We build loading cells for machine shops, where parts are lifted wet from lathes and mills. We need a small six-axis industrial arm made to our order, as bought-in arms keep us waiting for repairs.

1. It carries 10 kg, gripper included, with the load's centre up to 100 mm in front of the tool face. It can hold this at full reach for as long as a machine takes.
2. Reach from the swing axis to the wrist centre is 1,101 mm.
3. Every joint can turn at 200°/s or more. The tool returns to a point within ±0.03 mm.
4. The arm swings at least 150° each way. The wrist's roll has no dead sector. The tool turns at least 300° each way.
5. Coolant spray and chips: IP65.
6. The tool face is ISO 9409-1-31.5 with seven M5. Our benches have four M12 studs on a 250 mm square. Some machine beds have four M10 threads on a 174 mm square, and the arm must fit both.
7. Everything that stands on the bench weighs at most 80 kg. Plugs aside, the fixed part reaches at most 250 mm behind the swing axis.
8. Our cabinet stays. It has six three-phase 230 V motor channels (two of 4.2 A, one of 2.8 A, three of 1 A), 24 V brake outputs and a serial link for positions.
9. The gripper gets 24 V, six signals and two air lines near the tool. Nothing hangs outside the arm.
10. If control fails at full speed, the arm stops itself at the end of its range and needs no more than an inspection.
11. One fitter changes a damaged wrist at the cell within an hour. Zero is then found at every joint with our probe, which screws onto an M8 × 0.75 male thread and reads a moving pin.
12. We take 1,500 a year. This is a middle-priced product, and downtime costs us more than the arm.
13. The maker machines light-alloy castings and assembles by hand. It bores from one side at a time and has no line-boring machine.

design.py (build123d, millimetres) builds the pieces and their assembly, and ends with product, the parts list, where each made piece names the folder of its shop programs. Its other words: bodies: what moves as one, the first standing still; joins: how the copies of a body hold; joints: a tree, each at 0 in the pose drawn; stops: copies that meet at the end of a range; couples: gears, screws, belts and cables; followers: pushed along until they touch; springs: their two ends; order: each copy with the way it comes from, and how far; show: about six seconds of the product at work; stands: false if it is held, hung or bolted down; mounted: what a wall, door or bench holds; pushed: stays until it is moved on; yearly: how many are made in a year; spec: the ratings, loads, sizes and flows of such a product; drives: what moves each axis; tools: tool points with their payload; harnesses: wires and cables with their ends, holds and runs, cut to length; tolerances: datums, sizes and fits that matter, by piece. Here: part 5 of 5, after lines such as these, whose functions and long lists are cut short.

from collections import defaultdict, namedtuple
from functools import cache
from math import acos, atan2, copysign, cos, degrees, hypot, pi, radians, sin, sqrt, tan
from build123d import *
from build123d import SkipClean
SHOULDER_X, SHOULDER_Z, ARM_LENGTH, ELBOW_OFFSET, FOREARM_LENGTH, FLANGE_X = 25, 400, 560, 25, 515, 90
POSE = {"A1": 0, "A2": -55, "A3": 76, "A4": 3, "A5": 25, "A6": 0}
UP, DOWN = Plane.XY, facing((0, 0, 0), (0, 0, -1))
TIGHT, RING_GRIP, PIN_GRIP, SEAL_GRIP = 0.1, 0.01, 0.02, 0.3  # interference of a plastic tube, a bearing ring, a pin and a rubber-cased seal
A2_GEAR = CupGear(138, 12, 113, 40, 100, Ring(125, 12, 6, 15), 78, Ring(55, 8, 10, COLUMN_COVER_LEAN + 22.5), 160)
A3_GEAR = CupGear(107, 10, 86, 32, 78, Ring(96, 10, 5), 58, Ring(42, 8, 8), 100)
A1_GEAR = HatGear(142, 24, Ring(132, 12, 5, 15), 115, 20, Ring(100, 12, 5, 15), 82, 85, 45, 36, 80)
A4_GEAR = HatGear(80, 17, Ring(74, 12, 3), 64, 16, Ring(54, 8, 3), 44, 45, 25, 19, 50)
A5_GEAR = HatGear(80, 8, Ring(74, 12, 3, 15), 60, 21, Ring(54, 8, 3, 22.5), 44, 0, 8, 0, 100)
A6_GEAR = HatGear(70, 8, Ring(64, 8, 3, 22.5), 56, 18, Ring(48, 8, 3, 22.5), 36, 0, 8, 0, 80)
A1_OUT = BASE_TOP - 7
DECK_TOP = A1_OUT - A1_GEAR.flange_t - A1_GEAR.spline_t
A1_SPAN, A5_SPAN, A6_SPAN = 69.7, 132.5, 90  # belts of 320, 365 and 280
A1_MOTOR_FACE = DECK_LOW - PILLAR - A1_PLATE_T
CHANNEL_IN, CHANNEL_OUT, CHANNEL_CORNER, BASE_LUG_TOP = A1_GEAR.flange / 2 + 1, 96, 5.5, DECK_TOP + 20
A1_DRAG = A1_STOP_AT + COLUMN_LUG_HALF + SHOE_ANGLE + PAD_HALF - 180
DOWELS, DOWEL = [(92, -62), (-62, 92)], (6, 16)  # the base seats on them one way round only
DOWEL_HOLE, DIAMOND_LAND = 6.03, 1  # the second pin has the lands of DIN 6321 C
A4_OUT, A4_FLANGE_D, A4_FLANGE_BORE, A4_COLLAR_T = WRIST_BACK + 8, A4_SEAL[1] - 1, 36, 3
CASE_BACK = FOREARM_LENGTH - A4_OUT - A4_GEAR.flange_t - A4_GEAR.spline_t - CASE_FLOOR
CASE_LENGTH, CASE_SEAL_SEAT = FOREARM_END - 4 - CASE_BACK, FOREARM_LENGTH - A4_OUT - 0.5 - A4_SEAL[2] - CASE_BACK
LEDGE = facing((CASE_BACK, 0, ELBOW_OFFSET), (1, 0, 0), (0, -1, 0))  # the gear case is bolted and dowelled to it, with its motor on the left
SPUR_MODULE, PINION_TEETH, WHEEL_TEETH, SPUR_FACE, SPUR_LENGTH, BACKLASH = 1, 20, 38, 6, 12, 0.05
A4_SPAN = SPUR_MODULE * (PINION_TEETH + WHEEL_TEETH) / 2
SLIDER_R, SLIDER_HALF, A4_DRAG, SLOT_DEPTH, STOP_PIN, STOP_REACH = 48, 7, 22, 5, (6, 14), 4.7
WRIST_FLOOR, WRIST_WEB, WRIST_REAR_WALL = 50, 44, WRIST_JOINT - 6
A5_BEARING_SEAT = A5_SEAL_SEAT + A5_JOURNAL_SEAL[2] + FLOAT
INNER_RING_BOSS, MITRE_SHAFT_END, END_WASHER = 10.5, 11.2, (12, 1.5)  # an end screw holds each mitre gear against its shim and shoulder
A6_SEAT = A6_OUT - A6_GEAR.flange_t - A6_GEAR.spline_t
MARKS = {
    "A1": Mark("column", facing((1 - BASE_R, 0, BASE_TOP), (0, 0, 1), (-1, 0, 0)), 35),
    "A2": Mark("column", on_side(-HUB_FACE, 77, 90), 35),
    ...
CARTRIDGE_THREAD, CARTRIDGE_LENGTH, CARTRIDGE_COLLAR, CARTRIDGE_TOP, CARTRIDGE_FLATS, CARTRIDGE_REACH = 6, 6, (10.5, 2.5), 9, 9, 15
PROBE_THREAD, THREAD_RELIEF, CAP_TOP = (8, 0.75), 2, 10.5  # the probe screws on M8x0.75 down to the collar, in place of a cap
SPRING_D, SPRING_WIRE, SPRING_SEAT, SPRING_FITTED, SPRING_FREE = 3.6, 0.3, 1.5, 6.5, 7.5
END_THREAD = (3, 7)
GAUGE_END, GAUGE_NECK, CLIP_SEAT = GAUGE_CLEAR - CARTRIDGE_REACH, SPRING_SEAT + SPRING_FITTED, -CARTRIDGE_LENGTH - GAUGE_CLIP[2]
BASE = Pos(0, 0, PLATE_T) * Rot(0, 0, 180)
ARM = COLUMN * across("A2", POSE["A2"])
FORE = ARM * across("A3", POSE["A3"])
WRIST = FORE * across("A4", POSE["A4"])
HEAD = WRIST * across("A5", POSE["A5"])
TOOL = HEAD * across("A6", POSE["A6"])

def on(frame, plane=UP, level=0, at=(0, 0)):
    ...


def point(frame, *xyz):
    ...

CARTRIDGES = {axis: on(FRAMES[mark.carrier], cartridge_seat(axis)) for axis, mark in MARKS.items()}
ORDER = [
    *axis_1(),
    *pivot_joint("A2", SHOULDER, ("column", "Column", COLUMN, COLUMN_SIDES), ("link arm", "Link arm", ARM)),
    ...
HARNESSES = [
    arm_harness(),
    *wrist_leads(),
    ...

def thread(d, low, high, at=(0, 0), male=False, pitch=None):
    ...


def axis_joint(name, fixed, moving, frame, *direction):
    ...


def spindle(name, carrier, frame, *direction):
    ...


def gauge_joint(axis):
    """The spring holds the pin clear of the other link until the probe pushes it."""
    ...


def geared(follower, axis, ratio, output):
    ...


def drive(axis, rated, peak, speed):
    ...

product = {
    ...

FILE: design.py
    "joints": [
        axis_joint("A1", "base", "column", on(BASE, UP, A1_OUT - 12), 0, 0, -1),
        axis_joint("A2", "column", "link arm", ARM, 0, 1, 0),
        axis_joint("A3", "link arm", "elbow", FORE, 0, 1, 0),
        axis_joint("A4", "elbow", "wrist", WRIST * Pos(-A4_OUT - A4_GEAR.spline_t - 8, 0, 0), -1, 0, 0),
        axis_joint("A5", "wrist", "head", HEAD, 0, 1, 0),
        axis_joint("A6", "head", "flange", HEAD * Pos(A6_SEAT + 5, 0, 0), -1, 0, 0),
        spindle("A1 input", "base", on(BASE, UP, DECK_TOP), 0, 0, -1),
        spindle("A1 rotor", "base", on(BASE, UP, A1_MOTOR_FACE, (-A1_SPAN, 0)), 0, 0, -1),
        spindle("A2 rotor", "link arm", ARM, 0, 1, 0),
        spindle("A3 rotor", "elbow", FORE, 0, 1, 0),
        spindle("A4 input", "elbow", WRIST * Pos(-A4_OUT - 20, 0, 0), -1, 0, 0),
        spindle("A4 rotor", "elbow", FORE * Pos(CASE_BACK, A4_SPAN, ELBOW_OFFSET), -1, 0, 0),
        spindle("A5 input", "wrist", WRIST * Pos(0, -WRIST_FLOOR, 0), 0, 1, 0),
        spindle("A5 rotor", "wrist", WRIST * Pos(-A5_SPAN, 0, 0), 0, 1, 0),
        spindle("A6 input", "head", HEAD * Pos(A6_SEAT, 0, 0), -1, 0, 0),
        spindle("cross shaft", "head", HEAD * Pos(0, A5_BEARING_SEAT, 0), 0, 1, 0),
        spindle("A6 rotor", "wrist", WRIST * Pos(-A6_SPAN, 0, 0), 0, 1, 0),
        spindle("A1 drag stop", "base", on(BASE, UP, BASE_LUG_TOP)) | {"range": [-A1_DRAG, A1_DRAG]},
        spindle("A4 drag stop", "elbow", on(FORE, LEDGE, CASE_LENGTH)) | {"range": [0, 2 * A4_DRAG]},  # the slider lies at the low end of its slot
        *map(gauge_joint, MARKS),
    ],
    "stops": [{"joint": "A1 drag stop", "at": A1_DRAG, "between": ["A1 stop shoe-1", "Base-1"]}, {"joint": "A1 drag stop", "at": -A1_DRAG, "between": ["A1 stop shoe-2", "Base-1"]},
              *({"joint": "A4 drag stop", "at": end, "between": ["A4 stop slider-1", "A4 gear case-1"]} for end in (0, 2 * A4_DRAG))],
    "followers": [{"joint": "A1 drag stop", "between": ["A1 stop shoe-1", "Column-1"], "pushed": True},
                  {"joint": "A1 drag stop", "between": ["A1 stop shoe-2", "Column-1"], "pushed": True},
                  {"joint": "A4 drag stop", "between": ["A4 stop slider-1", "Stop pin-1"], "pushed": True}],
    "springs": [{"copy": f"Gauge spring-{k}", "from": [MARKS[axis].carrier, point(seat, 0, 0, SPRING_SEAT)], "to": [f"{axis} gauge", point(seat, 0, 0, GAUGE_NECK)]}
                for k, (axis, seat) in enumerate(CARTRIDGES.items(), 1)],
    "couples": [
        geared("A1 input", "A1", -A1_GEAR.ratio, "flexspline"),
        {"follows": "A1 rotor", "drive": "A1 input", "between": ["A1 motor pulley-1", "A1 reducer pulley-1"], "belt": "A1 belt-1"},
        geared("A2 rotor", "A2", A2_GEAR.ratio, "flexspline"),
        geared("A3 rotor", "A3", A3_GEAR.ratio, "flexspline"),
        geared("A4 input", "A4", A4_GEAR.ratio + 1, "circular spline"),
        {"follows": "A4 rotor", "drive": "A4 input", "ratio": -WHEEL_TEETH / PINION_TEETH, "between": ["A4 pinion-1", "A4 gear wheel-1"]},
        geared("A5 input", "A5", A5_GEAR.ratio + 1, "circular spline"),
        {"follows": "A5 rotor", "drive": "A5 input", "between": ["Wrist motor pulley-1", "Wrist pulley-1"], "belt": "A5 belt-1"},
        geared("A6 input", "A6", A6_GEAR.ratio + 1, "circular spline"),
        {"follows": "cross shaft", "drive": "A6 input", "ratio": 1, "between": ["Mitre gear-1", "Mitre gear-2"]},
        {"follows": "A6 rotor", "drive": "cross shaft", "between": ["Wrist motor pulley-2", "Wrist pulley-2"], "belt": "A6 belt-1"},
    ],
    # Rated: within the motor's torque times the ratio at 70 to 80% efficiency, and within the reducer's mean torque. Peak: within the reducer's.
    "drives": [drive("A1", 150, 395, 300), drive("A2", 280, 450, 225), drive("A3", 110, 204, 330),
               drive("A4", 21, 44, 360), drive("A5", 22, 54, 356), drive("A6", 10, 30, 433) | {"with": "A5"}],
    "tools": [{"on": "Tool flange-1", "at": point(TOOL, FLANGE_X, 0, 0), "payload_kg": 10}],
    "harnesses": HARNESSES,
    "order": ORDER,
    "show": [
        {"move": {"A1": -70, "A2": 5, "A3": 10, "A4": -3, "A5": 29, "A6": -90}, "seconds": 1.2},
        {"move": {"A2": 20, "A3": 8, "A5": 16}, "seconds": 0.7},
        {"move": {"A2": -35, "A3": 14, "A5": 65}, "seconds": 0.9},
        {"move": {"A1": 105, "A3": -15, "A4": 87, "A5": 20, "A6": 180}, "seconds": 1.5},
        {"move": {"A2": 15, "A3": 5, "A4": -3, "A5": 24, "A6": 270}, "seconds": 1},
        {"move": {axis: 0 for axis in POSE}, "seconds": 1.3},
    ],
    "tolerances": {piece: {"features": [{"at": [*spot, level], "d": d, "position": zone} for spot in DOWELS]}
                   for piece, level, d, zone in (("Base", 4, DOWEL_HOLE, 0.05), ("Bench plate", -4, DOWEL[0] - PIN_GRIP, 0.08))},
    "stands": False,
    "mounted": ["Bench plate-1", *(f"Anchor stud-{k}" for k in (1, 2, 3, 4))],
    "spec": {"grams": 57000 + 14000, "ip": 65, "mates": [["Tool flange-1", "PCD 31.5"], ["Base-1", "holes 174"]],  # the arm and its bench plate
             "loads": [{"on": "Tool flange-1", "newtons": 100, "way": [0, 0, -1]}]},
}
product["pieces"]["Zero cartridge"]["threads"] = [thread(CARTRIDGE_THREAD, -THREAD_RELIEF, -CARTRIDGE_LENGTH, male=True),
                                                  thread(PROBE_THREAD[0], CARTRIDGE_COLLAR[1] + THREAD_RELIEF, CARTRIDGE_TOP, male=True, pitch=PROBE_THREAD[1])]
product["pieces"]["A6 wave generator"]["threads"] = [thread(END_THREAD[0], A6_SEAT - MITRE_SHAFT_END, A6_SEAT - MITRE_SHAFT_END - END_THREAD[1])]
